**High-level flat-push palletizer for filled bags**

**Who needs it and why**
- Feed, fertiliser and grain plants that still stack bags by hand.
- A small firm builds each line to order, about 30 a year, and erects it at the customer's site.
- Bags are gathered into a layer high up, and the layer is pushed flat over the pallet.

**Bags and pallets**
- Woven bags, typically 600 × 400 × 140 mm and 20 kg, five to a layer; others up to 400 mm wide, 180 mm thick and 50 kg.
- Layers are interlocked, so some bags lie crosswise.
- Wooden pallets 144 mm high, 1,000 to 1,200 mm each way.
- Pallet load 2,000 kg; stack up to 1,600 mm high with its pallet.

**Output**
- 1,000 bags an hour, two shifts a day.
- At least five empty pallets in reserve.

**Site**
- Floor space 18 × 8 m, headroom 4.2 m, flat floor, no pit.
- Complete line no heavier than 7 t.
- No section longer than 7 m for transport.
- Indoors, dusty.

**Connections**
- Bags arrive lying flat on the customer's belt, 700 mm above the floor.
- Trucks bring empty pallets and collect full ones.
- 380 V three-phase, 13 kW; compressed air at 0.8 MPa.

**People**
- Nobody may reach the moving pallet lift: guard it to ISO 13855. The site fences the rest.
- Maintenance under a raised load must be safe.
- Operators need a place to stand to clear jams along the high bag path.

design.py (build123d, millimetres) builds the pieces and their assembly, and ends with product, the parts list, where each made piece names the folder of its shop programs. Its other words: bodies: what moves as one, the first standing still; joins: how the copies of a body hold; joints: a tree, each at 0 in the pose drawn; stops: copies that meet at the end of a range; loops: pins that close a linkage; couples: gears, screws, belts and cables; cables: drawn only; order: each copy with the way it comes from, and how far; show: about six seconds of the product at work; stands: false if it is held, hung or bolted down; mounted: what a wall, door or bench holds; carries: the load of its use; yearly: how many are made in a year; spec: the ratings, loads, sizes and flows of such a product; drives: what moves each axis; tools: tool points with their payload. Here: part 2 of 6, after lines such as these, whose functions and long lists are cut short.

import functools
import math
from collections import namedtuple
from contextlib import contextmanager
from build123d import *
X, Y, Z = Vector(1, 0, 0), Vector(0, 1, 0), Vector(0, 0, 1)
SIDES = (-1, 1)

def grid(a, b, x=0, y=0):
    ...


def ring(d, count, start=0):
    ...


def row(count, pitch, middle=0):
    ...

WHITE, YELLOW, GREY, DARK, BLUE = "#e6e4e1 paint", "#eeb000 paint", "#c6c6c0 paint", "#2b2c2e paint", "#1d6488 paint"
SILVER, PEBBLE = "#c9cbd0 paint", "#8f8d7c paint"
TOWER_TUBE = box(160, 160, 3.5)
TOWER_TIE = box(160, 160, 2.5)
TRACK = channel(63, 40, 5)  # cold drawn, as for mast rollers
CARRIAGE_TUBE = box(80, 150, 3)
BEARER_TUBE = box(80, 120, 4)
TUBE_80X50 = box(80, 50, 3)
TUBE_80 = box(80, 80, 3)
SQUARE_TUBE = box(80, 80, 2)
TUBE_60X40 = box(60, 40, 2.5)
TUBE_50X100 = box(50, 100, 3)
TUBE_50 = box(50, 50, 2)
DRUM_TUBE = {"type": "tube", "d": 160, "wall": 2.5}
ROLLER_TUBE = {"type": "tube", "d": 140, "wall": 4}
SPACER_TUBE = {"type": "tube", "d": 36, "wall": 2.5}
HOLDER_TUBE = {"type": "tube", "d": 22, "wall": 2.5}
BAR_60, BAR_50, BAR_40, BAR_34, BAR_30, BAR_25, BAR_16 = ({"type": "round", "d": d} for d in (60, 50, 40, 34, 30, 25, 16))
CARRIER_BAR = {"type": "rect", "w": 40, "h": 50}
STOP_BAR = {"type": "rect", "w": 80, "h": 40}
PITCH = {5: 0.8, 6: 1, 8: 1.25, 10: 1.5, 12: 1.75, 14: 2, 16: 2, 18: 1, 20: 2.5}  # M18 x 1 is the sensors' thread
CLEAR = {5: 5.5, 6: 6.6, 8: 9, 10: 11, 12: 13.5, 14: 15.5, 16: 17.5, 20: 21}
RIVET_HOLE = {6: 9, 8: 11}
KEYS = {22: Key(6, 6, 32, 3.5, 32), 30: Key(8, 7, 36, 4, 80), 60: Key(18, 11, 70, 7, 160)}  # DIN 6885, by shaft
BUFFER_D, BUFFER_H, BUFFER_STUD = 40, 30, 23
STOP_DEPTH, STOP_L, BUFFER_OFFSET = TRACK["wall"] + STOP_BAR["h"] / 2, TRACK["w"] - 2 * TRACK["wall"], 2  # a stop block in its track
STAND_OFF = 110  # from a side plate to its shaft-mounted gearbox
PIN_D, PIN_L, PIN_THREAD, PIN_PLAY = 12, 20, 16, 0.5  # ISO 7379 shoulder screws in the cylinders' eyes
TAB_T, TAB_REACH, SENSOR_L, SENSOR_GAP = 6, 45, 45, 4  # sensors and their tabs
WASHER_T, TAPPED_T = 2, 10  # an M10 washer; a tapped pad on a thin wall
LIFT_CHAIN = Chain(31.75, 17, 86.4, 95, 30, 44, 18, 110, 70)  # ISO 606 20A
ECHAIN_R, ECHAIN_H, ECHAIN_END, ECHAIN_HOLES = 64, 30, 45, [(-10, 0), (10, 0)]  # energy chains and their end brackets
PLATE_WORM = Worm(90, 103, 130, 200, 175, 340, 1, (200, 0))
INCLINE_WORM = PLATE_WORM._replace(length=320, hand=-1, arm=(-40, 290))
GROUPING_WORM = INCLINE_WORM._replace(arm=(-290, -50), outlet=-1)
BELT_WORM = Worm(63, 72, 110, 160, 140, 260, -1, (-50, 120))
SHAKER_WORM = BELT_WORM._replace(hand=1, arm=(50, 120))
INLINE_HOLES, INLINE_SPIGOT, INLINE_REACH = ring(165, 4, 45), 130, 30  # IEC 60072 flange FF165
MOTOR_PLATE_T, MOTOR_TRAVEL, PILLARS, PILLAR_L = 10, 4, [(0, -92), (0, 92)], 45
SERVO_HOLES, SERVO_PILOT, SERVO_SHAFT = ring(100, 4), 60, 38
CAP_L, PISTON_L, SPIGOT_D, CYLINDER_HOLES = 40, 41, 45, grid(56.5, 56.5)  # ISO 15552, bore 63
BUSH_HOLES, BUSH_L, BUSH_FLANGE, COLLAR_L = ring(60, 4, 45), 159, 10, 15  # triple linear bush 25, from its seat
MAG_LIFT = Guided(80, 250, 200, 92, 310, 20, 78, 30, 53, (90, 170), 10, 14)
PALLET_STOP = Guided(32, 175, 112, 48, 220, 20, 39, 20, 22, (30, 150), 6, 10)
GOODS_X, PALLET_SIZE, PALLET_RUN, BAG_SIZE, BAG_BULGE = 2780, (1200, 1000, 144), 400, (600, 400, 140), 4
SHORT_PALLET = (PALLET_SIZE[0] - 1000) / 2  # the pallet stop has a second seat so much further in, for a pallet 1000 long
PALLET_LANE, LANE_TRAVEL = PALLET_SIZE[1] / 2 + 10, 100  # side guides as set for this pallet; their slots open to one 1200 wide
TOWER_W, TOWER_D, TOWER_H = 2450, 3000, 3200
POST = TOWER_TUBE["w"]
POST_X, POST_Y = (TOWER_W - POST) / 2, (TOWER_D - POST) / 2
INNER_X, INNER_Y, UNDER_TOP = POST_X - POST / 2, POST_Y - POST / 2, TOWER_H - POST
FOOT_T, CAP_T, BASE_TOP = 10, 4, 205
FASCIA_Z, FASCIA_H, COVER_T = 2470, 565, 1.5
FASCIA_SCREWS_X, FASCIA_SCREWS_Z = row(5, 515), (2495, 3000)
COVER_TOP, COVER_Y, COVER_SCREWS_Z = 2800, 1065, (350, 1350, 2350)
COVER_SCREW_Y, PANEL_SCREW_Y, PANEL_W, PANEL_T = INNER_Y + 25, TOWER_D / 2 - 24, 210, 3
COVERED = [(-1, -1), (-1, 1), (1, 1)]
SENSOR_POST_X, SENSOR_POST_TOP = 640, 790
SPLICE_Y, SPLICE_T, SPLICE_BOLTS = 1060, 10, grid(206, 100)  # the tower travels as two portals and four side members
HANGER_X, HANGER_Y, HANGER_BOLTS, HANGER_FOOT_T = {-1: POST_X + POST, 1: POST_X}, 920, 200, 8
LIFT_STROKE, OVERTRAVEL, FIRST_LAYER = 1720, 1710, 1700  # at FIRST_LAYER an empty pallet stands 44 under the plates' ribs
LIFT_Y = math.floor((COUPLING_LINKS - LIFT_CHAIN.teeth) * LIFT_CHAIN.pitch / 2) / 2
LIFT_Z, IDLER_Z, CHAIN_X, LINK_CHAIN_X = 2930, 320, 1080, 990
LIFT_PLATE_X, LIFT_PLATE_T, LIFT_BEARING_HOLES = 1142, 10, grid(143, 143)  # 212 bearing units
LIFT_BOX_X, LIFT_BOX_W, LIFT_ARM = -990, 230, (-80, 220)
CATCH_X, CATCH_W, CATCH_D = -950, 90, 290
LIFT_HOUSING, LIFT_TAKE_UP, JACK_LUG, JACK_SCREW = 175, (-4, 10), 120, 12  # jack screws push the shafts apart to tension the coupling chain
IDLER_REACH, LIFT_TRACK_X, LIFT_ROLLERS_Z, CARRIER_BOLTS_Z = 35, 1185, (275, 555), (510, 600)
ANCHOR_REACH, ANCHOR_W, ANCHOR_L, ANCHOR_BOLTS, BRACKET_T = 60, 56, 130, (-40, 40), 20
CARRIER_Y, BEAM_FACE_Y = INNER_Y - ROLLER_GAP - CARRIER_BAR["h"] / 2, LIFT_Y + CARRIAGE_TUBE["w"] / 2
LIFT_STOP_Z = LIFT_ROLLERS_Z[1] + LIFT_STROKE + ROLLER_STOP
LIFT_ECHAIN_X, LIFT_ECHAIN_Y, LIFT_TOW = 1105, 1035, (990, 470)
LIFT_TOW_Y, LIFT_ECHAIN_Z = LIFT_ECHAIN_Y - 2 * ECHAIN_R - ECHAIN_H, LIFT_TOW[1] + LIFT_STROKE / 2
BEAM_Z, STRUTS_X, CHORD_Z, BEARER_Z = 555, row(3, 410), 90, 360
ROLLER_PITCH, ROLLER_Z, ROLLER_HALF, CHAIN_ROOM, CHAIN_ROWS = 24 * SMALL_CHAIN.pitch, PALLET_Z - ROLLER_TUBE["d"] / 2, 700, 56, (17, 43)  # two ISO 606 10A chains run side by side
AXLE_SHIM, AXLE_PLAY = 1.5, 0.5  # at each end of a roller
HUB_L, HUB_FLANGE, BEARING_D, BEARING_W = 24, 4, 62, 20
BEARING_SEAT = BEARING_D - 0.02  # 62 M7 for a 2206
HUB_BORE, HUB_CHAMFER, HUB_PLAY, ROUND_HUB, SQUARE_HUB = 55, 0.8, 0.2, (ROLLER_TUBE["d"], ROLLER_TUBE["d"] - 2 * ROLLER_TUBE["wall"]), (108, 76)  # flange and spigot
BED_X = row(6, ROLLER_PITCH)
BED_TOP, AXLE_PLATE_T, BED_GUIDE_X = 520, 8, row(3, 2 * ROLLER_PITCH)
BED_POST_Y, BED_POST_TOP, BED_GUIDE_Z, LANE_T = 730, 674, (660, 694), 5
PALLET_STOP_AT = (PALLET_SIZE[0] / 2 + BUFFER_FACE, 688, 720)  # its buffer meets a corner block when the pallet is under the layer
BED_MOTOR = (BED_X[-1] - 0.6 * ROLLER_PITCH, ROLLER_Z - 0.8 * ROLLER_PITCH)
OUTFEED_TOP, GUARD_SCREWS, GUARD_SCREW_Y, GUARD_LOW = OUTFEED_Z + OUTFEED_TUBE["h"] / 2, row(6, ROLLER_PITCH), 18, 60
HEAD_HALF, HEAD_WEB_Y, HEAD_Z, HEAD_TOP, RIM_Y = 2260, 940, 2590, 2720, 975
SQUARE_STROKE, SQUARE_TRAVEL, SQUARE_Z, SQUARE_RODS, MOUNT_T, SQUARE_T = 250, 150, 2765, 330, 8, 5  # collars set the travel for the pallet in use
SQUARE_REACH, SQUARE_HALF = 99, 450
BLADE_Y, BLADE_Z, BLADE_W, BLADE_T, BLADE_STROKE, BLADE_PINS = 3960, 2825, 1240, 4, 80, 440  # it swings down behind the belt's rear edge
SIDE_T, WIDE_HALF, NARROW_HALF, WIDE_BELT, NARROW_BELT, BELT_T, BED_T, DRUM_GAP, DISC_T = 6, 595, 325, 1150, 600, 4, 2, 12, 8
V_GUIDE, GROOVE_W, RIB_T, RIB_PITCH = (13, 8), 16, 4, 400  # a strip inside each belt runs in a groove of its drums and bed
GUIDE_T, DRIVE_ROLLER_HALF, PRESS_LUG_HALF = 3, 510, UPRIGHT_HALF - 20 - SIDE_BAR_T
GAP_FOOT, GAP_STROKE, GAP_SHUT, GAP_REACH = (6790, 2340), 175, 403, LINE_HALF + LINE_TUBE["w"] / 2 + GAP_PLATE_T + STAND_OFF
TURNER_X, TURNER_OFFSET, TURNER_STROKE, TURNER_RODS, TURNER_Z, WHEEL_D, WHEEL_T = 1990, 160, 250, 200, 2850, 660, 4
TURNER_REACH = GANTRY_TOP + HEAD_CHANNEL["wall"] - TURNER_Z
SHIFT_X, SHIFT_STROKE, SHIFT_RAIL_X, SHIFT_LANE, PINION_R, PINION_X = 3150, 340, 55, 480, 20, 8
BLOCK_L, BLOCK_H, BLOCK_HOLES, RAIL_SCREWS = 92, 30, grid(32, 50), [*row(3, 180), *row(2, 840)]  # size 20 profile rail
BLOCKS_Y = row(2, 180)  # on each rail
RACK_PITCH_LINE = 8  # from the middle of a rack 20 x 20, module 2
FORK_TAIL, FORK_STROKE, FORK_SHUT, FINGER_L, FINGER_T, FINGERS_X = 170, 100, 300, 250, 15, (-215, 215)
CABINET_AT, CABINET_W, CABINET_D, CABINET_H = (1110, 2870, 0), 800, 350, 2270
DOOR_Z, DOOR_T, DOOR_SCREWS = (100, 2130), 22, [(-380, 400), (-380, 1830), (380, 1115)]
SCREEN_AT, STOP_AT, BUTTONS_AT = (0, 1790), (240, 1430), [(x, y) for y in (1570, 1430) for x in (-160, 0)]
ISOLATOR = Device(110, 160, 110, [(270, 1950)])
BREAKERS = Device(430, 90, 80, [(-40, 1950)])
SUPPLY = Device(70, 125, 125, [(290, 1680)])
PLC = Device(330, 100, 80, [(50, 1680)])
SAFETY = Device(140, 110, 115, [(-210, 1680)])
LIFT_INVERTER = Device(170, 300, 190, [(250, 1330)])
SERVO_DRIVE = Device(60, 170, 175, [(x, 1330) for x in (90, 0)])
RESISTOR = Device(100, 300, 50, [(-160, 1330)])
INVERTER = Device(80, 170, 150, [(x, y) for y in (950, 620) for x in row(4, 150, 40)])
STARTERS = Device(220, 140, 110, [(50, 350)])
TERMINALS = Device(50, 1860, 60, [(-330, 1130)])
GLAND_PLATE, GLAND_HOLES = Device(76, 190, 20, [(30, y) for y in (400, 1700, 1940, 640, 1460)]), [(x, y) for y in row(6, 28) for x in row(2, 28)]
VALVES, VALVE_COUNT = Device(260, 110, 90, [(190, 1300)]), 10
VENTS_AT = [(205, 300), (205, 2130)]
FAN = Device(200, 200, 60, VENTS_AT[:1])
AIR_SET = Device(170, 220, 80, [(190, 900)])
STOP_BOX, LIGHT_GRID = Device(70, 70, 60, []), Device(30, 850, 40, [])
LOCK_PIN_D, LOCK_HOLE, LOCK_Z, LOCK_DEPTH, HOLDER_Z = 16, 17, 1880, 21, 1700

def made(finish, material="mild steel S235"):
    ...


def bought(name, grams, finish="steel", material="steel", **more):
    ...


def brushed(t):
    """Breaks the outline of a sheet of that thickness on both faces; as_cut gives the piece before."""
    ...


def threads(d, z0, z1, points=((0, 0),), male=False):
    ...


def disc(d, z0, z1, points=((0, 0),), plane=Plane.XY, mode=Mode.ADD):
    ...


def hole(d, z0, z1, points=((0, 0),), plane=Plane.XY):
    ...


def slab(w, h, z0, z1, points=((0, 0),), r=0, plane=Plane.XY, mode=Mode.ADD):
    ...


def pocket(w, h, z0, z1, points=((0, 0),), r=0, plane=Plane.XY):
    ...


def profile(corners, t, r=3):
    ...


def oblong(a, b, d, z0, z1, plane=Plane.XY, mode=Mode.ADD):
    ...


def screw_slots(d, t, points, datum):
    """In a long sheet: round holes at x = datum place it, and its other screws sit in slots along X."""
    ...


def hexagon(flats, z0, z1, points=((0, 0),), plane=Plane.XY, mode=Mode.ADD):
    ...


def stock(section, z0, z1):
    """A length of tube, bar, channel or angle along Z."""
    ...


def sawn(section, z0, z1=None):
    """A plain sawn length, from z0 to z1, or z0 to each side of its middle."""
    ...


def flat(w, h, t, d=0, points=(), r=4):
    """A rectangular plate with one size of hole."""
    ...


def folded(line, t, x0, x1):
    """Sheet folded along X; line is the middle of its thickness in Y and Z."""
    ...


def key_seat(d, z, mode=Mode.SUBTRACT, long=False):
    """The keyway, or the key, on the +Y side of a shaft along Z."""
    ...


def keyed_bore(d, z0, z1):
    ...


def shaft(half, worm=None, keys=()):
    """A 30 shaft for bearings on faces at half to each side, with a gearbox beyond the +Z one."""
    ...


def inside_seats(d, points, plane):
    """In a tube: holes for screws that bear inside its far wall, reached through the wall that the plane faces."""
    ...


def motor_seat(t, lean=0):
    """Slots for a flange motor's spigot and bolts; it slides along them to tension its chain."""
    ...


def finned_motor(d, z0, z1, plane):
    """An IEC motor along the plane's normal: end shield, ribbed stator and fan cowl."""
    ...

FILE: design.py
def sleeve(bore, width, play=0.0, mode=Mode.ADD):
    """A gearbox's hollow output shaft with its wheel, or the room for it."""
    disc(1.5 * bore + 2 * play, 0, width, mode=mode)
    disc(2.6 * bore + 2 * play, 0.3 * width - play, 0.7 * width + play, mode=mode)


def output_sleeve(bore, width):
    with BuildPart() as p:
        sleeve(bore, width)
        keyed_bore(bore, 0, width)
    return p.part


def worm_gland(worm):
    """Where the lead leaves a worm gearmotor's terminal box."""
    return Vector(worm.hand * (worm.outlet * (worm.motor / 2 + 50) - worm.centres), worm.r + 120, worm.w / 2)


@functools.cache
def worm_gearmotor(worm):
    x, top = -worm.hand * worm.centres, worm.r + 27
    axis = Plane((x, 0, worm.w / 2), X, Y)
    outlet = Plane(worm_gland(worm), Y, X * worm.hand * worm.outlet)
    with BuildPart() as p:
        slab(2 * worm.r, 2 * worm.r, 8, worm.w - 14, r=0.6 * worm.r)
        disc(1.7 * worm.r, 0, worm.w - 5)
        disc(0.13 * worm.r, worm.w - 5, worm.w, ring(1.4 * worm.r, 8, 22.5))
        disc(0.9 * worm.r, -worm.r, top - 12, plane=axis)
        disc(worm.flange, top - 12, top, plane=axis)
        finned_motor(worm.motor, top, top + worm.length, axis)
        slab(80, 80, -70, -14, r=8, plane=outlet)
        disc(24, -14, 0, plane=outlet)
        oblong((0, 0), worm.arm, 36, 0, 8)
        sleeve(30, worm.w, 0.05, Mode.SUBTRACT)
        hole(CLEAR[10], 0, 8, [worm.arm])
    return p.part


PLATE_DRIVE = "worm gear motor size 90, 15:1, 1.1 kW 380 V IP55, with brake, encoder, thermal protector and torque arm"
PUSH_DRIVE = "worm gear motor size 90, 10:1, 1.1 kW 380 V IP55, with brake, encoder, thermal protector and torque arm"
INCLINE_DRIVE = "worm gear motor size 90, 25:1, 1.5 kW 380 V IP55, with backstop, thermal protector and torque arm"
GROUPING_DRIVE = "worm gear motor size 90, 15:1, 1.5 kW 380 V IP55, with thermal protector and torque arm"
BELT_DRIVE = "worm gear motor size 63, 15:1, 0.55 kW 380 V IP55, with thermal protector and torque arm"
PRESS_DRIVE = "worm gear motor size 63, 25:1, 0.75 kW 380 V IP55, with thermal protector and torque arm"
SHAKER_DRIVE = "worm gear motor size 63, left hand, 15:1, 0.55 kW 380 V IP55, with thermal protector and torque arm"
LIFT_DRIVE = "helical-bevel gear motor 70:1, 5.5 kW 380 V IP55, with spring brake, encoder, thermal protector and torque arm"
PALLET_DRIVE = "helical gear motor 20:1, 0.75 kW 380 V IP55, flange FF165, with thermal protector"
MAGAZINE_DRIVE = "helical gear motor 15:1, 0.75 kW 380 V IP55, flange FF165, with thermal protector"
TURNER_DRIVE = "servo motor 0.75 kW 380 V, 80 flange, with absolute encoder, thermal protector and planetary gearbox 40:1"
SHIFT_DRIVE = "servo motor 0.75 kW 380 V, 80 flange, with absolute encoder, thermal protector and planetary gearbox 10:1"
SAFETY_CATCH = "shaft-mounted overspeed safety brake 3400 N m, bore 60, with trip switch and torque arm"
LIFT_GLAND, INLINE_GLAND, SERVO_GLAND, CATCH_GLAND = (520, 195, LIFT_BOX_W / 2), (125, 0, 240), (0, 60, 250), (0, 90, -25)


@bought(PLATE_DRIVE, 27000, SILVER, "aluminium A380")
def make_plate_gearmotor():
    return worm_gearmotor(PLATE_WORM)


@bought(PLATE_DRIVE, 2170, "blackened steel")
def make_plate_gearmotor_output():
    return output_sleeve(30, PLATE_WORM.w)


@bought(PUSH_DRIVE, 27000, SILVER, "aluminium A380")
def make_pusher_gearmotor():
    return worm_gearmotor(PLATE_WORM)


@bought(PUSH_DRIVE, 2170, "blackened steel")
def make_pusher_gearmotor_output():
    return output_sleeve(30, PLATE_WORM.w)


@bought(INCLINE_DRIVE, 26000, SILVER, "aluminium A380")
def make_incline_gearmotor():
    return worm_gearmotor(INCLINE_WORM)


@bought(INCLINE_DRIVE, 2170, "blackened steel")
def make_incline_gearmotor_output():
    return output_sleeve(30, INCLINE_WORM.w)


@bought(GROUPING_DRIVE, 26000, "#55575e paint", "aluminium A380")
def make_grouping_gearmotor():
    return worm_gearmotor(GROUPING_WORM)


@bought(GROUPING_DRIVE, 2170, "blackened steel")
def make_grouping_gearmotor_output():
    return output_sleeve(30, GROUPING_WORM.w)


@bought(BELT_DRIVE, 13500, "#55575e paint", "aluminium A380")
def make_belt_gearmotor():
    return worm_gearmotor(BELT_WORM)


@bought(BELT_DRIVE, 1800, "blackened steel")
def make_belt_gearmotor_output():
    return output_sleeve(30, BELT_WORM.w)


@bought(PRESS_DRIVE, 15000, "#66697a paint", "aluminium A380")
def make_press_gearmotor():
    return worm_gearmotor(BELT_WORM)


@bought(PRESS_DRIVE, 1800, "blackened steel")
def make_press_gearmotor_output():
    return output_sleeve(30, BELT_WORM.w)


@bought(SHAKER_DRIVE, 13500, "#55576a paint", "aluminium A380")
def make_shaker_gearmotor():
    return worm_gearmotor(SHAKER_WORM)


@bought(SHAKER_DRIVE, 1800, "blackened steel")
def make_shaker_gearmotor_output():
    return output_sleeve(30, SHAKER_WORM.w)


@bought(LIFT_DRIVE, 125000, "#55575e paint", "cast iron")
def make_lift_gearmotor():
    axis = Plane((0, 60, LIFT_BOX_W / 2), Y, X)
    with BuildPart() as p:
        slab(350, 290, 10, LIFT_BOX_W - 10, [(60, 30)], 50)
        disc(190, 0, LIFT_BOX_W)
        disc(250, 235, 250, plane=axis)
        finned_motor(220, 250, 820, axis)
        slab(70, 120, -150, -15, r=10, plane=Plane(LIFT_GLAND, Y, X))
        disc(30, -15, 0, [(0, 0), (0, 40)], Plane(LIFT_GLAND, Y, X))
        oblong((0, 0), LIFT_ARM, 70, 0, 20)
        sleeve(60, LIFT_BOX_W, 0.05, Mode.SUBTRACT)
        hole(CLEAR[16], 0, 20, [LIFT_ARM])
    return p.part


@bought(LIFT_DRIVE, 14000, "blackened steel")
def make_lift_gearmotor_output():
    return output_sleeve(60, LIFT_BOX_W)


@bought(SAFETY_CATCH, 29000, DARK, "cast iron")
def make_safety_brake():
    with BuildPart() as p:
        disc(CATCH_D, 0, CATCH_W)
        fillet(p.edges().sort_by(Axis.Z)[-1], 10)
        oblong((0, 0), LIFT_ARM, 70, 0, 20)
        slab(50, 30, CATCH_GLAND[2], 0, [CATCH_GLAND[:2]], 4)
        sleeve(60, CATCH_W, 0.05, Mode.SUBTRACT)
        hole(CLEAR[16], 0, 20, [LIFT_ARM])
    return p.part


@bought(SAFETY_CATCH, 6000, "blackened steel")
def make_safety_brake_hub():
    return output_sleeve(60, CATCH_W)


def stub(d, length, play=0.0, mode=Mode.ADD):
    """A gearbox's output shaft with its bearing, or the room for it."""
    disc(d + 2 * play, -length, 50 + play, mode=mode)
    disc(1.8 * d + 2 * play, 15 - play, 40 + play, mode=mode)


@functools.cache
def inline_gearmotor():
    with BuildPart() as p:
        disc(200, 0, 12)
        disc(INLINE_SPIGOT, -3.5, 0)
        disc(120, 12, 50)
        disc(140, 50, 150)
        finned_motor(150, 150, 410, Plane.XY)
        slab(80, 80, -70, -14, r=8, plane=Plane(INLINE_GLAND, Y, X))
        disc(24, -14, 0, plane=Plane(INLINE_GLAND, Y, X))
        stub(30, 3.5, 0.05, Mode.SUBTRACT)
        hole(CLEAR[10], 0, 12, INLINE_HOLES)
    return p.part


def inline_output():
    with BuildPart() as p:
        stub(30, 52)
        chamfer(p.edges().sort_by(Axis.Z)[0], 1)
        key_seat(30, -INLINE_REACH, Mode.ADD)
    return p.part


@bought(PALLET_DRIVE, 21000, DARK, "cast iron")
def make_roller_gearmotor():
    return inline_gearmotor()


@bought(PALLET_DRIVE, 880)
def make_roller_gearmotor_output():
    return inline_output()


@bought(MAGAZINE_DRIVE, 21000, BLUE, "cast iron")
def make_magazine_gearmotor():
    return inline_gearmotor()


@bought(MAGAZINE_DRIVE, 880)
def make_magazine_gearmotor_output():
    return inline_output()


def servo():
    with BuildPart() as p:
        disc(SERVO_PILOT, -3, 0)
        disc(118, 0, 10)
        disc(80, 10, 110)
        slab(80, 80, 110, 270, r=10)
        disc(72, 270, 295)
        disc(26, -25, 0, plane=Plane(SERVO_GLAND, X, Y))
        stub(22, 3, 0.05, Mode.SUBTRACT)
        hole(CLEAR[6], 0, 10, SERVO_HOLES)
    return p.part


def servo_output():
    with BuildPart() as p:
        stub(22, SERVO_SHAFT)
        chamfer(p.edges().sort_by(Axis.Z)[0], 0.8)
        key_seat(22, 2 + KEYS[22].length / 2 - SERVO_SHAFT, Mode.ADD)
        hole(8, -SERVO_SHAFT, 22 - SERVO_SHAFT)
    return p.part


@bought(TURNER_DRIVE, 5800, DARK, "aluminium A380")
def make_turner_servo():
    return servo()


@bought(TURNER_DRIVE, 420, threads=threads(8, -SERVO_SHAFT, 19 - SERVO_SHAFT))
def make_turner_servo_output():
    return servo_output()


@bought(SHIFT_DRIVE, 5200, DARK, "aluminium A380")
def make_distributor_servo():
    return servo()


@bought(SHIFT_DRIVE, 420)
def make_distributor_servo_output():
    return servo_output()


RACK_SET, PROFILE_RAIL = "rack and pinion set, module 2, 20 teeth, keyed clamp hub", "linear guide size 20, profile rail with two long ball blocks"
RAIL_L = 2 * (SHIFT_STROKE + BLOCKS_Y[1]) + BLOCK_L - 2


def screwed_rail(h):
    with BuildPart() as p:
        slab(20, RAIL_L, 0, h)
        hole(CLEAR[5], 0, h, [(0, y) for y in RAIL_SCREWS])
        hole(9.5, 10, h, [(0, y) for y in RAIL_SCREWS])
    return p.part


@bought(RACK_SET, 2620, "blackened steel")
def make_rack():  # rack and pinion are drawn to their pitch lines
    bar = screwed_rail(20)
    with BuildPart() as p:
        add(bar)
        pocket(10, RAIL_L, 0, 20, [(RACK_PITCH_LINE + 4.95, 0)])
    return p.part


@bought(RACK_SET, 160)
def make_pinion():
    with BuildPart() as p:
        disc(2 * PINION_R, -SERVO_SHAFT, 26 - SERVO_SHAFT)
        keyed_bore(22, -SERVO_SHAFT, 0)
    return p.part


@bought(PROFILE_RAIL, 2090)
def make_profile_rail():
    bar = screwed_rail(17.5)
    with BuildPart() as p:
        add(bar)
        pocket(6, RAIL_L, 6, 11, [(-10, 0), (10, 0)])
    return p.part


@bought(PROFILE_RAIL, 390, threads=threads(5, BLOCK_H, BLOCK_H - 8, BLOCK_HOLES))
def make_rail_block():
    with BuildPart() as p:
        slab(44, BLOCK_L, 6.05, BLOCK_H, r=2)
        pocket(14.1, BLOCK_L, 6, 11)
        pocket(20.1, BLOCK_L, 10.95, 17.55)
        hole(5, BLOCK_H - 9, BLOCK_H, BLOCK_HOLES)
    return p.part


def barrel(stroke):
    """A tie-rod cylinder of bore 63, its front face on z = 0 and its elbow fittings toward +Y."""
    length = 2 * CAP_L + PISTON_L + stroke
    with BuildPart() as p:
        for z in (-CAP_L, -length):
            slab(75, 75, z, z + CAP_L, r=8)
            disc(16, 37, 50, [(z + CAP_L / 2, 0)], Plane.ZX)
        disc(68, -length, 0)
        disc(8, CAP_L - length, -CAP_L, CYLINDER_HOLES)
        disc(SPIGOT_D, 0, 20)
        hole(63, CAP_L - length, -CAP_L)
        hole(20.1, -CAP_L, 20)
        hole(8, -18, 0, CYLINDER_HOLES)
    return p.part


def piston_rod(stroke, reach):
    """Its piston and rod, drawn in, the rod standing out by reach."""
    with BuildPart() as p:
        disc(62.9, -CAP_L - stroke - PISTON_L, -CAP_L - stroke)
        disc(20, -CAP_L - stroke, reach)
        hole(10, reach - 26, reach)
    return p.part


SQUARE_CYLINDER = "air cylinder ISO 15552 63 x 250, 1 MPa, female rod end, wiper and reed switches"
TURNER_CYLINDER = "air cylinder ISO 15552 63 x 250, 1 MPa, female rod end, pilot check valve and reed switches"
BLADE_CYLINDER = "air cylinder 40 x 80, 1 MPa, eye at both ends, with reed switches"
GAP_ACTUATOR = "self-locking screw actuator 24 V 4 A, stroke 175, 2500 N, with overload spring, potentiometer, limit switches and an eye at both ends"
FORK_CYLINDER = "air cylinder 50 x 100, 1 MPa, eye at both ends, with reed switches"
LIFT_CYLINDER = "guided air cylinder 80 x 250, 1 MPa, with pilot check valves and three reed switches"
STOP_CYLINDER = "guided air cylinder 32 x 175, 1 MPa, with slide bearings and reed switches"


@bought(SQUARE_CYLINDER, 1900, "aluminium", "aluminium 6063-T6", threads=threads(8, 0, -17, CYLINDER_HOLES))
def make_squaring_cylinder():
    return barrel(SQUARE_STROKE)


@bought(SQUARE_CYLINDER, 950, "chrome", threads=threads(10, SQUARE_REACH, SQUARE_REACH - 24))
def make_squaring_piston():
    return piston_rod(SQUARE_STROKE, SQUARE_REACH)


@bought(TURNER_CYLINDER, 2300, "aluminium", "aluminium 6063-T6", threads=threads(8, 0, -17, CYLINDER_HOLES))
def make_turner_cylinder():
    return barrel(TURNER_STROKE)


@bought(TURNER_CYLINDER, 1300, "chrome", threads=threads(10, TURNER_REACH - TURNER_STROKE, TURNER_REACH - TURNER_STROKE - 24))
def make_turner_piston():
    return piston_rod(TURNER_STROKE, TURNER_REACH - TURNER_STROKE)


EYE_AXIS, EYE_BACK, EYE_BORE, EYE_PISTON = Plane((0, 0, PIN_L / 2), Y, X), 45, 75, 30
GAP_GLAND = (EYE_BACK, 55, PIN_L / 2)


def eye(x):
    disc(28, PIN_PLAY, PIN_L - PIN_PLAY, [(x, 0)])
    hole(PIN_D, 0, PIN_L, [(x, 0)])


def eye_barrel(bore, stroke):
    """A round cylinder along +X that swings on the eye at its back."""
    front = EYE_BORE + EYE_PISTON + stroke
    with BuildPart() as p:
        disc(bore + 8, EYE_BACK, front + 40, plane=EYE_AXIS)
        disc(18, 8, EYE_BACK, plane=EYE_AXIS)
        eye(0)
        hole(bore, EYE_BORE, front, plane=EYE_AXIS)
        hole(16.1, front, front + 40, plane=EYE_AXIS)
    return p.part


def eye_rod(bore, shut):
    with BuildPart() as p:
        disc(bore - 0.1, EYE_BORE, EYE_BORE + EYE_PISTON, plane=EYE_AXIS)
        disc(16, EYE_BORE, shut - 8, plane=EYE_AXIS)
        eye(shut)
    return p.part


@bought(BLADE_CYLINDER, 600, "aluminium", "aluminium 6063-T6")
def make_blade_cylinder():
    return eye_barrel(40, BLADE_STROKE)


@bought(BLADE_CYLINDER, 550, "chrome")
def make_blade_piston():
    return eye_rod(40, BLADE_PINS - BLADE_STROKE)


@bought(GAP_ACTUATOR, 2600, "aluminium", "aluminium 6063-T6")
def make_gap_actuator():
    tube, motor = eye_barrel(36, GAP_STROKE), (GAP_GLAND[1], 0)
    with BuildPart() as p:
        add(tube)
        oblong((0, 0), motor, 58, EYE_BACK, EYE_BORE, EYE_AXIS)
        disc(52, EYE_BORE, EYE_BORE + 110, [motor], EYE_AXIS)
    return p.part


@bought(GAP_ACTUATOR, 600, "chrome")
def make_gap_actuator_rod():
    return eye_rod(36, GAP_SHUT)


@bought(FORK_CYLINDER, 950, "aluminium", "aluminium 6063-T6")
def make_fork_cylinder():
    return eye_barrel(50, FORK_STROKE)


@bought(FORK_CYLINDER, 600, "chrome")
def make_fork_piston():
    return eye_rod(50, FORK_SHUT)


JACK_HOLES, STOP_HOLES = ([(-z, i * g.holes) for z in g.rows for i in SIDES] for g in (MAG_LIFT, PALLET_STOP))
JACK_TOP_HOLES = [(i * MAG_LIFT.holes, 0) for i in SIDES]


def guided_body(g, holes):
    with BuildPart() as p:
        slab(g.w, g.t, -g.length, 0, r=6)
        hole(g.bore, -g.stroke - 35, -15)
        hole(20.1, -15, 0)
        hole(g.rod + 0.1, -g.length, 0, [(i * g.rods, 0) for i in SIDES])
        hole(CLEAR[g.screw], -g.t / 2, g.t / 2, holes, Plane.ZX)
        hole(round(1.8 * g.screw), g.t / 2 - g.sunk, g.t / 2, holes, Plane.ZX)
    return p.part


def guided_piston(g, holes, floor=1):
    with BuildPart() as p:
        slab(g.w - 4, g.t - 6, 1, g.plate, r=6)
        disc(20, -g.stroke - 15, 1)
        disc(g.bore - 0.1, -g.stroke - 35, -g.stroke - 15)
        disc(g.rod, -g.length, 1, [(i * g.rods, 0) for i in SIDES])
        hole(10, floor, g.plate, holes)
    return p.part


@bought(LIFT_CYLINDER, 8700, "#8c8c88 paint", "aluminium 6063-T6")
def make_magazine_cylinder():
    return guided_body(MAG_LIFT, JACK_HOLES)


@bought(LIFT_CYLINDER, 6200, "chrome", threads=threads(10, MAG_LIFT.plate, 1, JACK_TOP_HOLES))
def make_magazine_piston():
    return guided_piston(MAG_LIFT, JACK_TOP_HOLES)


@bought(STOP_CYLINDER, 2200, "aluminium", "aluminium 6063-T6")
def make_pallet_stop_cylinder():
    return guided_body(PALLET_STOP, STOP_HOLES)


@bought(STOP_CYLINDER, 2000, "chrome", threads=threads(10, PALLET_STOP.plate, -10))
def make_pallet_stop_piston():
    return guided_piston(PALLET_STOP, [(0, 0)], -12)


@bought("triple-length linear ball bush 25 x 45 x 165 with square flange and pilot, sealed, 157 N m", 1250)
def make_linear_bush():
    with BuildPart() as p:
        disc(SPIGOT_D, -6, BUSH_L)
        slab(58, 58, 0, BUSH_FLANGE, r=6)
        hole(BAR_25["d"] + 0.06, -6, BUSH_L)
        hole(CLEAR[6], 0, BUSH_FLANGE, BUSH_HOLES)
    return p.part


@bought("split clamp collar 25 x 45 x 15 with its screws", 120, "blackened steel")
def make_stop_collar():
    with BuildPart() as p:
        disc(45, 0, COLLAR_L)
        chamfer(p.edges().filter_by(GeomType.CIRCLE), 0.8)
        hole(BAR_25["d"], 0, COLLAR_L)
        pocket(1.6, 25, 0, COLLAR_L, [(0, 15)])
    return p.part


def sensor():
    with BuildPart() as p:
        disc(18, 0, SENSOR_L)
        hexagon(24, -4, 0)
        disc(16, -25, -4)
    return p.part


@bought("diffuse photo-eye M18, 24 V PNP, with angled M12 plug", 70, "nickel", "brass C360", threads=threads(18, 0, SENSOR_L, male=True))
def make_photo_eye():
    return sensor()


@bought("inductive proximity sensor M18, range 8, 24 V PNP, with angled M12 plug", 70, "nickel", "brass C360", threads=threads(18, 0, SENSOR_L, male=True))
def make_proximity_sensor():
    return sensor()


@bought("fail-safe inductive sensor M18, 24 V, two safety outputs, with angled M12 plug", 80, "nickel", "brass C360", threads=threads(18, 0, SENSOR_L, male=True))
def make_overtravel_sensor():
    return sensor()


@bought("ball lock pin 16 x 80, hardened stainless, with grip", 190, "red plastic")
def make_service_pin():
    with BuildPart() as p:
        disc(LOCK_PIN_D, -92, 0)
        chamfer(p.edges().sort_by(Axis.Z)[0], 1.5)
        disc(21, 0, 40)
    return p.part


@bought("three-tier signal lamp 24 V 6 W on a pole, M8 stud", 600, "#d8502a plastic", "PC", threads=threads(8, 0, -8, male=True))
def make_signal_lamp():
    with BuildPart() as p:
        disc(8, -8, 0)
        disc(24, 0, 200)
        for z in row(4, 50, 275):
            disc(60, z, z + 46)
        disc(54, 200, 396)
    return p.part


def lugs(device):
    return [(0, j * (device.h / 2 + 10)) for j in SIDES]


def device_screws(*devices):
    return [(x + a, y + b) for device in devices for x, y in device.places for a, b in lugs(device)]


PANEL_DEVICES = (ISOLATOR, BREAKERS, SUPPLY, PLC, SAFETY, LIFT_INVERTER, SERVO_DRIVE, RESISTOR, INVERTER, STARTERS, TERMINALS)
SIDE_DEVICES = (VALVES, AIR_SET, GLAND_PLATE)
SIDE_THREADS = [{"male": False, "d": 5, "pitch": PITCH[5], "from": [-CABINET_W / 2, y, z], "to": [8 - CABINET_W / 2, y, z]} for z, y in device_screws(*SIDE_DEVICES, FAN)]


@bought("steel control cabinet 800 x 380 x 2270, IP54, earthed, with mounting plate and filter vents", 88000, PEBBLE,
        threads=threads(5, 0, -8, device_screws(*PANEL_DEVICES)) + threads(8, CABINET_D, CABINET_D - 10, DOOR_SCREWS) + SIDE_THREADS)
def make_cabinet():  # its sheet walls and their nuts are drawn solid, and the filter mats left off
    wall = Plane((-CABINET_W / 2, 0, 0), Z, -X)
    with BuildPart() as p:
        slab(CABINET_W, CABINET_H, -30, CABINET_D, [(0, CABINET_H / 2)])
        pocket(CABINET_W - 16, CABINET_H - 110, 0, CABINET_D - 10, [(0, CABINET_H / 2 + 50)])
        pocket(CABINET_W - 80, DOOR_Z[1] - DOOR_Z[0] - 60, 0, CABINET_D, [(0, sum(DOOR_Z) / 2)], 10)
        hole(5, -12, 0, device_screws(*PANEL_DEVICES))
        hole(8, CABINET_D - 10, CABINET_D, DOOR_SCREWS)
        hole(5, -8, 0, device_screws(*SIDE_DEVICES, FAN), wall)
        pocket(GLAND_PLATE.w - 20, GLAND_PLATE.h - 20, -8, 0, GLAND_PLATE.places, 4, wall)
        for x, y in VENTS_AT:
            slab(FAN.w + 20, FAN.h, 0, 8, [(x, y)], 6, wall)
            pocket(FAN.w - 10, 10, -8, 8, [(x, v) for v in row(12, 15, y)], plane=wall)
        hole(CLEAR[12], 0, 110, grid(CABINET_D - 100, CABINET_W - 240, CABINET_D / 2), Plane.ZX)
    return p.part


@bought("sealed cabinet door 800 x 2030 with lift-off hinges and screw lock, punched", 24000, "#a5a49c paint")
def make_cabinet_door():
    with BuildPart() as p:
        slab(CABINET_W, DOOR_Z[1] - DOOR_Z[0], 0, DOOR_T, [(0, sum(DOOR_Z) / 2)], 5)
        pocket(CABINET_W - 80, DOOR_Z[1] - DOOR_Z[0] - 60, 0, DOOR_T - 2, [(0, sum(DOOR_Z) / 2)])
        pocket(260, 200, 0, DOOR_T, [SCREEN_AT])
        hole(22.3, 0, DOOR_T, [STOP_AT, *BUTTONS_AT, *ISOLATOR.places])
        hole(CLEAR[8], 0, DOOR_T, DOOR_SCREWS)
    return p.part


@bought("touch screen 10 inch, 24 V 10 W, with panel clamp set", 1100, "black plastic", "ABS")
def make_touch_screen():
    with BuildPart() as p:
        slab(260, 200, -40, 0)
        slab(290, 230, 0, 6, r=8)
        pocket(220, 165, 5, 6)
    return p.part


def button(d, h):
    with BuildPart() as p:
        disc(d, 8, h)
        fillet(p.edges().sort_by(Axis.Z)[-1], 3)
        disc(30, 0, 8)
        disc(22.3, -45, 0)
    return p.part


@bought("emergency stop button 22 mm, two break contacts, with clamp collar", 90, "red plastic", "PA6")
def make_stop_button():
    return button(40, 30)


@bought("push button 22 mm, 24 V, with clamp collar", 45, "dark green plastic", "PA6")
def make_push_button():
    return button(24, 14)


@bought("padlockable rotary handle with door interlock, extension shaft and clamp collar", 260, "red plastic", "PA6")
def make_isolator_handle():
    with BuildPart() as p:
        slab(66, 66, 0, 12, r=6)
        slab(16, 70, 12, 38, r=5)
        disc(22.3, -20, 0)
        slab(8, 8, ISOLATOR.d - CABINET_D - DOOR_T, 0)
        hole(8, -8, 8, [(y, 26) for y in row(3, 16)], Plane.YZ)
    return p.part


def housed(device, modules=1):
    """A housed device on two lugs, with its front in modules."""
    with BuildPart() as p:
        slab(device.w, device.h, 0, device.d - 10, r=3)
        slab(device.w / modules - 4, 0.6 * device.h, device.d - 10, device.d, [(x, 0) for x in row(modules, device.w / modules)])
        slab(30, device.h + 36, 0, 4, r=3)
        hole(CLEAR[5], 0, 4, lugs(device))
    return p.part


@bought("main isolator and circuit breaker, 3 pole 380 V 40 A", 1400, "dark grey plastic", "PA6-GF30 V0")
def make_isolator():
    return housed(ISOLATOR)


@bought("row of eight circuit breakers 380 V on a rail with busbar", 2900, "white plastic", "PA6-GF30 V0")
def make_breakers():
    return housed(BREAKERS, 8)


@bought("power supply 380 V to 24 V 20 A, fused", 1300, "aluminium", "aluminium 5052-H32")
def make_power_supply():
    return housed(SUPPLY)


@bought("PLC 24 V with 48 inputs, 32 outputs, relay and analogue modules and field bus", 1300, "dark grey plastic", "PC-ABS V0")
def make_controller():
    return housed(PLC, 4)


@bought("modular safety relay 24 V, fourteen two-channel inputs, with muting and two 40 A contactors", 1500, "yellow plastic", "PA6-GF30 V0")
def make_safety_relay():
    return housed(SAFETY, 3)


@bought("stop button enclosure, IP65, with cord grip", 160, "yellow plastic", "PC")
def make_stop_box():
    case = housed(STOP_BOX)
    with BuildPart() as p:
        add(case)
        hole(22.3, 10, STOP_BOX.d)
    return p.part


@bought("safety light grid 24 V, three beams 400 apart, type 4, active column with muting inputs and M12 plug", 1500, "aluminium", "aluminium 6063-T6")
def make_light_grid():
    return housed(LIGHT_GRID)


@bought("passive mirror column for a three-beam light grid", 1100, "aluminium", "aluminium 6063-T6")
def make_grid_mirror():
    return housed(LIGHT_GRID)


@bought("inverter 380 V 7.5 kW 17 A with brake output and safe torque off", 4800, "dark grey plastic", "PC-ABS V0")
def make_lift_inverter():
    return housed(LIFT_INVERTER)


@bought("servo amplifier 380 V 0.75 kW with safe torque off", 1400, "black plastic", "PC-ABS V0")
def make_servo_amplifier():
    return housed(SERVO_DRIVE)


@bought("braking resistor 75 ohm with thermal cut-out", 2400, "aluminium", "aluminium 6063-T6")
def make_braking_resistor():
    return housed(RESISTOR)


@bought("inverter 380 V 1.5 kW 4 A with brake output and safe torque off", 1400, "dark grey plastic", "PC-ABS V0")
def make_inverter():
    return housed(INVERTER)


@bought("row of four contactors with overload relays, one reversing, 380 V, on a rail", 2000, "grey plastic", "PA6-GF30 V0")
def make_starters():
    return housed(STARTERS, 4)


@bought("terminal strip on a rail, with earth terminals", 3200, "grey plastic", "PA6 V0")
def make_terminal_strip():
    return housed(TERMINALS)


@bought("valve island, ten 5/2 and 5/3 solenoid valves 24 V, 1 MPa", 2400, "aluminium", "aluminium 6063-T6")
def make_valve_island():
    return housed(VALVES, VALVE_COUNT)


@bought("air filter, regulator and dump valve, G1/2, 1 MPa", 1600, "grey plastic", "aluminium A380")
def make_air_set():
    return housed(AIR_SET, 3)


@bought("filter fan 24 V 30 W, 300 m3/h", 900, "black plastic", "PBT-GF30 V0")
def make_cabinet_fan():  # its impeller is drawn as one with its frame
    frame = housed(FAN)
    with BuildPart() as p:
        add(frame)
        hole(FAN.w - 12, 0, FAN.d)
        disc(70, 0, FAN.d - 10)
        with PolarLocations(62, 7), Locations(Pos(0, 0, 25) * Rot(40, 0, 0)):
            Box(66, 40, 2)
    return p.part


@bought("cable gland plate, twelve membrane grommets with cord grips, IP54", 160, "black plastic", "PA6-GF30 V0")
def make_gland_plate():  # the membranes that close its holes round the cables are not drawn
    frame = housed(GLAND_PLATE)
    with BuildPart() as p:
        add(frame)
        hole(22, 0, GLAND_PLATE.d, GLAND_HOLES)
    return p.part


@bought("wooden block pallet 1200 x 1000", 26000, "#4a3428 paint", "pine", prop=True)
def make_pallet():
    length, width, height = PALLET_SIZE
    with BuildPart() as p:
        slab(length, 145, 0, 22, [(0, y) for y in row(3, (width - 145) / 2)])
        slab(145, 145, 22, 100, [(x, y) for x in row(3, (length - 145) / 2) for y in row(3, (width - 145) / 2)])
        slab(145, width, 100, 122, [(x, 0) for x in row(3, (length - 145) / 2)])
        slab(length, 112, 122, height, [(0, y) for y in row(7, (width - 112) / 6)])
    return p.part


@bought("layer of five filled woven bags 600 x 400, 20 kg each", 100000, "#c4babc plastic", "PP", prop=True)
def make_bag_layer():
    length, width, height = BAG_SIZE
    with BuildPart() as bag:
        slab(length + 2 * BAG_BULGE, width + 2 * BAG_BULGE, 0, height)
        fillet(bag.edges(), 0.47 * height)
    with BuildPart() as p:
        with Locations(*[Pos(x, -width / 2) * Rot(0, 0, 90) for x in row(3, width)], *[Pos(x, length / 2) for x in row(2, length)]):
            add(bag.part)
    return p.part


# ---------------------------------------------------------------- Tower

@made(WHITE)
def make_tower_foot():
    return flat(270, 270, FOOT_T, CLEAR[16], grid(220, 220), 10)  # all four anchors stand clear of the base ties

def post(i, j):
    """The post of that corner, with holes for the rivet nuts of its chain cover and panel."""
    with BuildPart() as p:
        stock(TOWER_TUBE, FOOT_T, UNDER_TOP)
        if (i, j) in COVERED:
            hole(RIVET_HOLE[6], 0, i * POST, [(j * (COVER_SCREW_Y - POST_Y), z) for z in COVER_SCREWS_Z], Plane.YZ)
        if i < 0 and j < 0:
            hole(RIVET_HOLE[6], 0, POST, [(POST_Y - PANEL_SCREW_Y, z) for z in COVER_SCREWS_Z], Plane.YZ)
    return p.part


@made(WHITE)
def make_front_left_post():
    return post(-1, -1)


@made(WHITE)
def make_front_right_post():
    return post(1, -1)


@made(WHITE)
def make_rear_left_post():
    return post(-1, 1)


@made(WHITE)
def make_rear_right_post():
    return post(1, 1)


@made(WHITE)
def make_top_cross_beam():
    return sawn(TOWER_TUBE, INNER_X)


@made(WHITE)
def make_base_cross_tie():
    return sawn(TOWER_TIE, INNER_X)


@made(WHITE)
def make_side_member():
    return sawn(TOWER_TUBE, SPLICE_Y - SPLICE_T)


@made(WHITE)
def make_splice_plate():
    return flat(250, POST, SPLICE_T, CLEAR[12], SPLICE_BOLTS, 6)


@made(WHITE)
def make_top_side_beam():
    return sawn(TOWER_TUBE, SPLICE_Y + SPLICE_T, TOWER_D / 2 - CAP_T)


@made(WHITE)
def make_base_side_tie():  # drilled through, so that it serves either hand and drains
    with BuildPart() as p:
        stock(TOWER_TUBE, SPLICE_Y + SPLICE_T, INNER_Y)
        hole(RIVET_HOLE[8], -POST, POST, [(CARRIER_Y, LIFT_TRACK_X - POST_X)], Plane.ZX)
    return p.part


@made(WHITE)
def make_tower_cap():
    return flat(POST - 4, POST - 4, CAP_T, r=6)


@made(WHITE)
def make_front_hanger():
    return sawn(TOWER_TIE, HEAD_TOP + HANGER_FOOT_T, TOWER_H - 10 - CAP_T)


@made(WHITE)
def make_rear_hanger():
    return sawn(TOWER_TIE, HEAD_TOP + HANGER_FOOT_T, UNDER_TOP)


@made(WHITE)
def make_hanger_foot():
    return flat(240, POST + 10, HANGER_FOOT_T, CLEAR[12], [(x, RIM_Y - HANGER_Y) for x in row(2, HANGER_BOLTS)])


@made(WHITE)
def make_fascia_rail():
    return flat(2 * INNER_X, 45, 10, 6, [(x, 0) for x in FASCIA_SCREWS_X], 0)


@made(WHITE, "steel DC01")
@brushed(COVER_T)
def make_fascia():
    with BuildPart() as p:
        slab(2 * INNER_X - 16, FASCIA_H, 0, COVER_T, r=4)
        screw_slots(6, COVER_T, [(x, z - FASCIA_Z - FASCIA_H / 2) for x in FASCIA_SCREWS_X for z in FASCIA_SCREWS_Z], 0)
    return p.part


def chain_cover(hand):
    """X is the height; Y runs from the post along the tower's side."""
    with BuildPart() as p:
        folded([(hand * (COVER_SCREW_Y + 20), COVER_T / 2), (hand * COVER_Y, COVER_T / 2), (hand * COVER_Y, -POST)], COVER_T, BASE_TOP + 5, COVER_TOP)
        hole(CLEAR[6], 0, COVER_T, [(z, hand * COVER_SCREW_Y) for z in COVER_SCREWS_Z])
        if hand > 0:
            hole(LOCK_HOLE + 2, 0, COVER_T, [(LOCK_Z, INNER_Y - LOCK_DEPTH)])
    return p.part


@made(YELLOW, "steel DC01")
@brushed(COVER_T)
def make_chain_cover():
    return chain_cover(-1)


@made(DARK, "steel DC01")
@brushed(COVER_T)
def make_rear_left_chain_cover():
    return chain_cover(1)


@made(YELLOW, "steel DC01")
@brushed(PANEL_T)
def make_front_panel():
    with BuildPart() as p:
        folded([(40, PANEL_T / 2), (PANEL_T / 2, PANEL_T / 2), (PANEL_T / 2, PANEL_W)], PANEL_T, -(FASCIA_Z - 5), -(BASE_TOP + 5))
        hole(CLEAR[6], 0, PANEL_T, [(-z, TOWER_D / 2 - PANEL_SCREW_Y) for z in COVER_SCREWS_Z])
    return p.part


def track(z0, stops, pins=()):
    """From z0 to its last stop block, drilled through both flanges for the blocks' bolts and for service pins."""
    with BuildPart() as p:
        stock(TRACK, z0, stops[-1] + STOP_BAR["w"] / 2)
        hole(CLEAR[10], -TRACK["w"], TRACK["w"], [(STOP_DEPTH, z) for z in stops], Plane.YZ)
        for z in pins:
            hole(LOCK_HOLE, -TRACK["w"], TRACK["w"], [(LOCK_DEPTH, z)], Plane.YZ)
    return p.part


@made(WHITE)
def make_lift_track():
    return track(BASE_TOP + 10, [LIFT_STOP_Z], [LOCK_Z])


@made("zinc steel")
def make_stop_block():
    """Takes a buffer at either end, so that the rubber works in compression."""
    with BuildPart() as p:
        stock(STOP_BAR, -STOP_L / 2, STOP_L / 2)
        hole(CLEAR[10], -STOP_L, STOP_L)
        for i in SIDES:
            hole(8, i * (STOP_BAR["w"] / 2 - BUFFER_STUD - 5), i * STOP_BAR["w"], [(BUFFER_OFFSET, 0)], Plane.YZ)
    return p.part


@made(WHITE)
def make_pin_holder():
    return sawn(HOLDER_TUBE, -80, 0)


@made(WHITE)
def make_lift_bearing_plate():
    """X runs toward the post."""
    middle, travel = sum(LIFT_TAKE_UP) / 2, LIFT_TAKE_UP[1] - LIFT_TAKE_UP[0]
    with BuildPart() as p:
        profile([(-JACK_LUG, -105), (INNER_Y - LIFT_Y, -105), (INNER_Y - LIFT_Y, UNDER_TOP - LIFT_Z), (-JACK_LUG, UNDER_TOP - LIFT_Z)], LIFT_PLATE_T, 6)
        oblong((middle, 0), (middle, -200), 64 + travel, 0, LIFT_PLATE_T, mode=Mode.SUBTRACT)
        for x, y in LIFT_BEARING_HOLES:
            oblong(*[(x + shift, y) for shift in LIFT_TAKE_UP], CLEAR[16], 0, LIFT_PLATE_T, mode=Mode.SUBTRACT)
    return p.part


@made(WHITE)
def make_jack_screw_lug():
    return flat(60, 32, TAPPED_T, 12, [(0, JACK_SCREW - 16)], 2)


@made(WHITE)
def make_lift_idler_bracket():
    with BuildPart() as p:
        profile([(-70, BASE_TOP - IDLER_Z), (70, BASE_TOP - IDLER_Z), (35, 40), (-35, 40)], LIFT_PLATE_T)
        hole(CLEAR[20], 0, LIFT_PLATE_T)
    return p.part


@made(WHITE)
def make_lift_torque_lug():
    root = LIFT_Y - INNER_Y - LIFT_ARM[0]
    with BuildPart() as p:
        profile([(root, -95), (35, -35), (35, 38), (root, 38)], LIFT_PLATE_T)
        oblong(*[(i * LIFT_ARM[0] / 50, i * LIFT_ARM[1] / 50) for i in SIDES], CLEAR[16], 0, LIFT_PLATE_T, mode=Mode.SUBTRACT)  # along the arm, as the shaft is adjusted
    return p.part


@made(WHITE)
def make_sensor_tab():
    with BuildPart() as p:
        slab(50, TAB_REACH + 27, 0, TAB_T, [(0, (27 - TAB_REACH) / 2)], 3)
        hole(18, 0, TAB_T)
    return p.part


@made(WHITE)
def make_sensor_post():
    return sawn(TUBE_60X40, 80, SENSOR_POST_TOP)


@made(WHITE)
def make_device_pad():
    return flat(30, 24, MOUNT_T, 5, [(0, 0)], 3)


@made(DARK)
def make_energy_chain_guide():
    with BuildPart() as p:
        stock(TRACK, BASE_TOP, LIFT_TOW[1] + LIFT_STROKE + 3 * ECHAIN_R)
        hole(6, 0, TRACK["wall"], [(LIFT_ECHAIN_Z, x) for x, _ in ECHAIN_HOLES], Plane.ZX)
    return p.part


# ---------------------------------------------------------------- Lift

@made("steel", "alloy steel 42CrMo4")
def make_lift_shaft():
    """Of bright bar, bought quenched and tempered. Keyed for three sprockets, for the gearbox of the front shaft and for the safety brake of the rear one."""
    with BuildPart() as p:
        stock(BAR_60, -TOWER_W / 2 + 10, TOWER_W / 2 - 10)
        for z in (-CHAIN_X, CATCH_X - CATCH_W / 2, LINK_CHAIN_X, CHAIN_X):
            key_seat(60, z)
        key_seat(60, LIFT_BOX_X + LIFT_BOX_W / 2, long=True)
    return p.part


@made(WHITE)
def make_carriage_beam():
    with BuildPart() as p:
        stock(CARRIAGE_TUBE, -LIFT_TRACK_X - 25, LIFT_TRACK_X + 25)
        inside_seats(12, [(z - BEAM_Z, i * LIFT_TRACK_X) for z in CARRIER_BOLTS_Z for i in SIDES], Plane.YZ)
    return p.part


@made(WHITE)
def make_carriage_strut():
    return sawn(TUBE_80X50, CHORD_Z + 40, BEAM_Z - CARRIAGE_TUBE["h"] / 2)


@made(WHITE)
def make_carriage_chord():
    return sawn(TUBE_80, STRUTS_X[-1] + 60)


@made(WHITE)
def make_carriage_floor_tie():
    return sawn(TUBE_80X50, LIFT_Y - 40)


@made(WHITE)
def make_carriage_bearer():
    return sawn(BEARER_TUBE, LIFT_Y - 25)


@made(WHITE)
def make_carriage_tie():
    return sawn(TUBE_50, 900)


@made(WHITE)
def make_bed_stringer():
    return sawn(TUBE_50X100, BED_X[-1] + 60)


@made(WHITE)
def make_axle_plate():
    end, ear = BED_X[-1] + 55, ROLLER_Z - BED_TOP
    ears = [point for x in reversed(BED_X) for point in ((x + 45, 36), (x + 20, ear + 22), (x - 20, ear + 22), (x - 45, 36))]
    with BuildPart() as p:
        profile([(-end, 0), (end, 0), *ears], AXLE_PLATE_T, 5)
        hole(CLEAR[12], 0, AXLE_PLATE_T, [(x, ear) for x in BED_X])
    return p.part


@made(YELLOW)
def make_bed_guide():
    """Y runs with the pallet; the entry is flared."""
    end, half = BED_X[-1] + 40, (BED_GUIDE_Z[1] - BED_GUIDE_Z[0]) / 2
    with BuildPart() as p:
        folded([(-end, 55), (190 - end, LANE_T / 2), (end, LANE_T / 2)], LANE_T, -half, half)
    return p.part


@made(YELLOW)
def make_bed_guide_arm():
    root = PALLET_LANE + LANE_T - BED_POST_Y
    with BuildPart() as p:
        profile([(-20, root), (20, root), (20, 20), (-20, 20)], MOUNT_T, 2)
        oblong((0, -LANE_TRAVEL), (0, 0), CLEAR[10], 0, MOUNT_T, mode=Mode.SUBTRACT)
    return p.part


@made(WHITE)
def make_bed_guide_post():
    return tapped_bar(BAR_30, BED_TOP, BED_POST_TOP, False)


@made(WHITE)
def make_pallet_stop_post():
    return sawn(TUBE_60X40, BED_TOP, PALLET_STOP_AT[2] - PALLET_STOP.t / 2 - TAPPED_T)


@made(WHITE)
def make_pallet_stop_plate():
    seats = [point for x in row(2, SHORT_PALLET) for point in grid(2 * PALLET_STOP.holes, PALLET_STOP.rows[1] - PALLET_STOP.rows[0], x)]
    return flat(80 + SHORT_PALLET, 150, TAPPED_T, PALLET_STOP.screw, seats)


@made(WHITE)
def make_lift_tow_arm():
    leg, root = LIFT_TOW[0] - LIFT_ECHAIN_X, ROLLER_HALF + TUBE_50X100["w"] - LIFT_TOW_Y
    with BuildPart() as p:
        folded([(leg, root), (leg, -SIDE_T / 2), (25, -SIDE_T / 2)], SIDE_T, -20, 20)
        hole(6, -SIDE_T, 0, [(y, x) for x, y in ECHAIN_HOLES])
    return p.part


@made(WHITE)
def make_bed_motor_plate():
    top = BED_TOP - 100 - BED_MOTOR[1]
    with BuildPart() as p:
        profile([(-105, -105), (105, -105), (105, top), (-105, top)], MOTOR_PLATE_T)
        motor_seat(MOTOR_PLATE_T)
    return p.part


@made(WHITE)
def make_anchor_bracket():
    root = CARRIAGE_TUBE["w"] / 2 - LIFT_CHAIN.r
    with BuildPart() as p:
        profile([(root, -68), (ANCHOR_W / 2, -68), (ANCHOR_W / 2, 68), (root, 68)], BRACKET_T)
        hole(CLEAR[16], 0, BRACKET_T, [(0, y) for y in ANCHOR_BOLTS])
    return p.part


@made("blackened steel")
def make_roller_carrier():
    with BuildPart() as p:
        stock(CARRIER_BAR, BASE_TOP + BUFFER_H, BEAM_Z + 75)
        hole(20, -30, 30, [(z, 0) for z in LIFT_ROLLERS_Z], Plane.ZX)
        hole(12, -30, 30, [(z, 0) for z in CARRIER_BOLTS_Z], Plane.ZX)
    return p.part


@made("stainless steel", "stainless steel 304")
def make_carrier_shim():
    """Its thickness is picked to set the rollers' end play in their tracks."""
    spread = CARRIER_BOLTS_Z[1] - CARRIER_BOLTS_Z[0]
    return flat(CARRIER_BAR["w"], spread + 40, CARRIER_Y - CARRIER_BAR["h"] / 2 - BEAM_FACE_Y, CLEAR[12], [(0, y) for y in row(2, spread)])


# ---------------------------------------------------------------- Rollers and drums

def tapped_bar(section, z0, z1, both=True, d=10):
    """A bar tapped at its upper end, or at both."""
    with BuildPart() as p:
        stock(section, z0, z1)
        hole(d, z1 - 3 * d - 2, z1)
        if both:
            hole(d, z0, z0 + 3 * d + 2)
    return p.part


def roller_hub(flange, spigot):
    """Its outer face lies on z = 0; the seat takes a 2206 bearing."""
    with BuildPart() as p:
        disc(flange, -HUB_FLANGE, 0)
        disc(spigot - HUB_PLAY, -HUB_L, -HUB_FLANGE)
        chamfer(p.edges().sort_by(Axis.Z)[0], HUB_CHAMFER)
        hole(BEARING_SEAT, -BEARING_W, 0)
        chamfer(p.edges().group_by(Axis.Z)[-1], HUB_CHAMFER)
        hole(HUB_BORE, -HUB_L, 0)
    return p.part


@made("zinc steel")
def make_roller_tube():
    return sawn(ROLLER_TUBE, ROLLER_HALF - CHAIN_ROOM - HUB_FLANGE)


@made("zinc steel")
def make_roller_hub():
    return roller_hub(*ROUND_HUB)


@made("steel", "hardened shaft steel")
def make_roller_axle():
    return tapped_bar(BAR_30, AXLE_SHIM - ROLLER_HALF, ROLLER_HALF - AXLE_SHIM, d=12)


@made("stainless steel", "stainless steel 304")
def make_axle_shim():
    """Its thickness is picked to fill the gap between an axle and the welded frame."""
    with BuildPart() as p:
        disc(SPACER_TUBE["d"], 0, AXLE_SHIM)
        hole(CLEAR[12], 0, AXLE_SHIM)
    return p.part


@made("zinc steel")
def make_roller_spacer():
    return sawn(SPACER_TUBE, 0, CHAIN_ROOM - AXLE_SHIM - AXLE_PLAY)


@made("zinc steel")
def make_square_roller_tube():
    return sawn(SQUARE_TUBE, WIDE_HALF - CHAIN_ROOM - HUB_FLANGE)


@made("zinc steel")
def make_square_roller_hub():
    return roller_hub(*SQUARE_HUB)


@made("steel", "hardened shaft steel")
def make_square_roller_axle():
    return tapped_bar(BAR_30, AXLE_SHIM - WIDE_HALF, WIDE_HALF - AXLE_SHIM, d=12)


@made("zinc steel")
def make_drive_roller_tube():
    return sawn(SQUARE_TUBE, DRIVE_ROLLER_HALF)


@made("zinc steel")
def make_drive_roller_end():
    with BuildPart() as p:
        slab(78, 78, 0, DISC_T, r=3)
        hole(30.2, 0, DISC_T)
        hole(9, 0, DISC_T, [(24, 24)])  # vent and drain
    return p.part


@made("zinc steel", "structural steel S355")
def make_drive_roller_shaft():
    return shaft(WIDE_HALF + SIDE_T, SHAKER_WORM, [CHAIN_ROOM - WIDE_HALF - CHAIN_ROWS[0]])


@made("zinc steel")
def make_wide_drum_tube():
    return sawn(DRUM_TUBE, GROOVE_W / 2, WIDE_HALF - DRUM_GAP)


@made("zinc steel")
def make_narrow_drum_tube():
    return sawn(DRUM_TUBE, GROOVE_W / 2, NARROW_HALF - DRUM_GAP)


@made("zinc steel")
def make_drum_groove_ring():
    """Joins the two halves of a drum, and is the floor of the groove between them."""
    return sawn(ROLLER_TUBE, GROOVE_W / 2)


@made("zinc steel")
def make_drum_disc():
    with BuildPart() as p:
        disc(DRUM_TUBE["d"] - 2 * DRUM_TUBE["wall"] - 0.2, 0, DISC_T)
        hole(30.2, 0, DISC_T)
        hole(11, 0, DISC_T, [(50, 0)])  # vent and drain
    return p.part


@made("zinc steel", "structural steel S355")
def make_wide_head_shaft():
    return shaft(WIDE_HALF + SIDE_T, BELT_WORM)


@made("zinc steel", "structural steel S355")
def make_grouping_head_shaft():
    return shaft(WIDE_HALF + SIDE_T, GROUPING_WORM)


@made("zinc steel", "structural steel S355")
def make_wide_tail_shaft():
    return shaft(WIDE_HALF + SIDE_T)


@made("zinc steel", "structural steel S355")
def make_press_head_shaft():
    return shaft(NARROW_HALF + SIDE_T, BELT_WORM)


@made("zinc steel", "structural steel S355")
def make_incline_head_shaft():
    return shaft(NARROW_HALF + SIDE_T, INCLINE_WORM)


@made("zinc steel", "structural steel S355")
def make_narrow_tail_shaft():
    return shaft(NARROW_HALF + SIDE_T)


@made(WHITE)
def make_torque_boss():
    return tapped_bar(BAR_40, 0, STAND_OFF, False)


def roller_guard(line, stations, x0, x1):
    """Sheet folded over the chains of a row of rollers, notched for their hubs; Y runs outward from the frame's inner face."""
    inner = 3 - CHAIN_ROOM
    folded([(inner, -GUARD_LOW), (inner, line[0][1]), *line], COVER_T, x0, x1)
    for x in stations:
        oblong((x, 0), (x, -100), 82, 0, 60, Plane.XZ, Mode.SUBTRACT)


def drive_guard(length):
    """A channel over a gearmotor's sprocket and chain; X runs from the motor toward the driven wheel."""
    with BuildPart() as p:
        folded([(-62, -35), (-62, COVER_T / 2), (62, COVER_T / 2), (62, -35)], COVER_T, -105, length)
        hole(CLEAR[6], 0, COVER_T, [(y, x) for x, y in PILLARS])
    return p.part


@made(WHITE)
def make_guard_pillar():
    return tapped_bar(BAR_16, 0, PILLAR_L, False, 6)
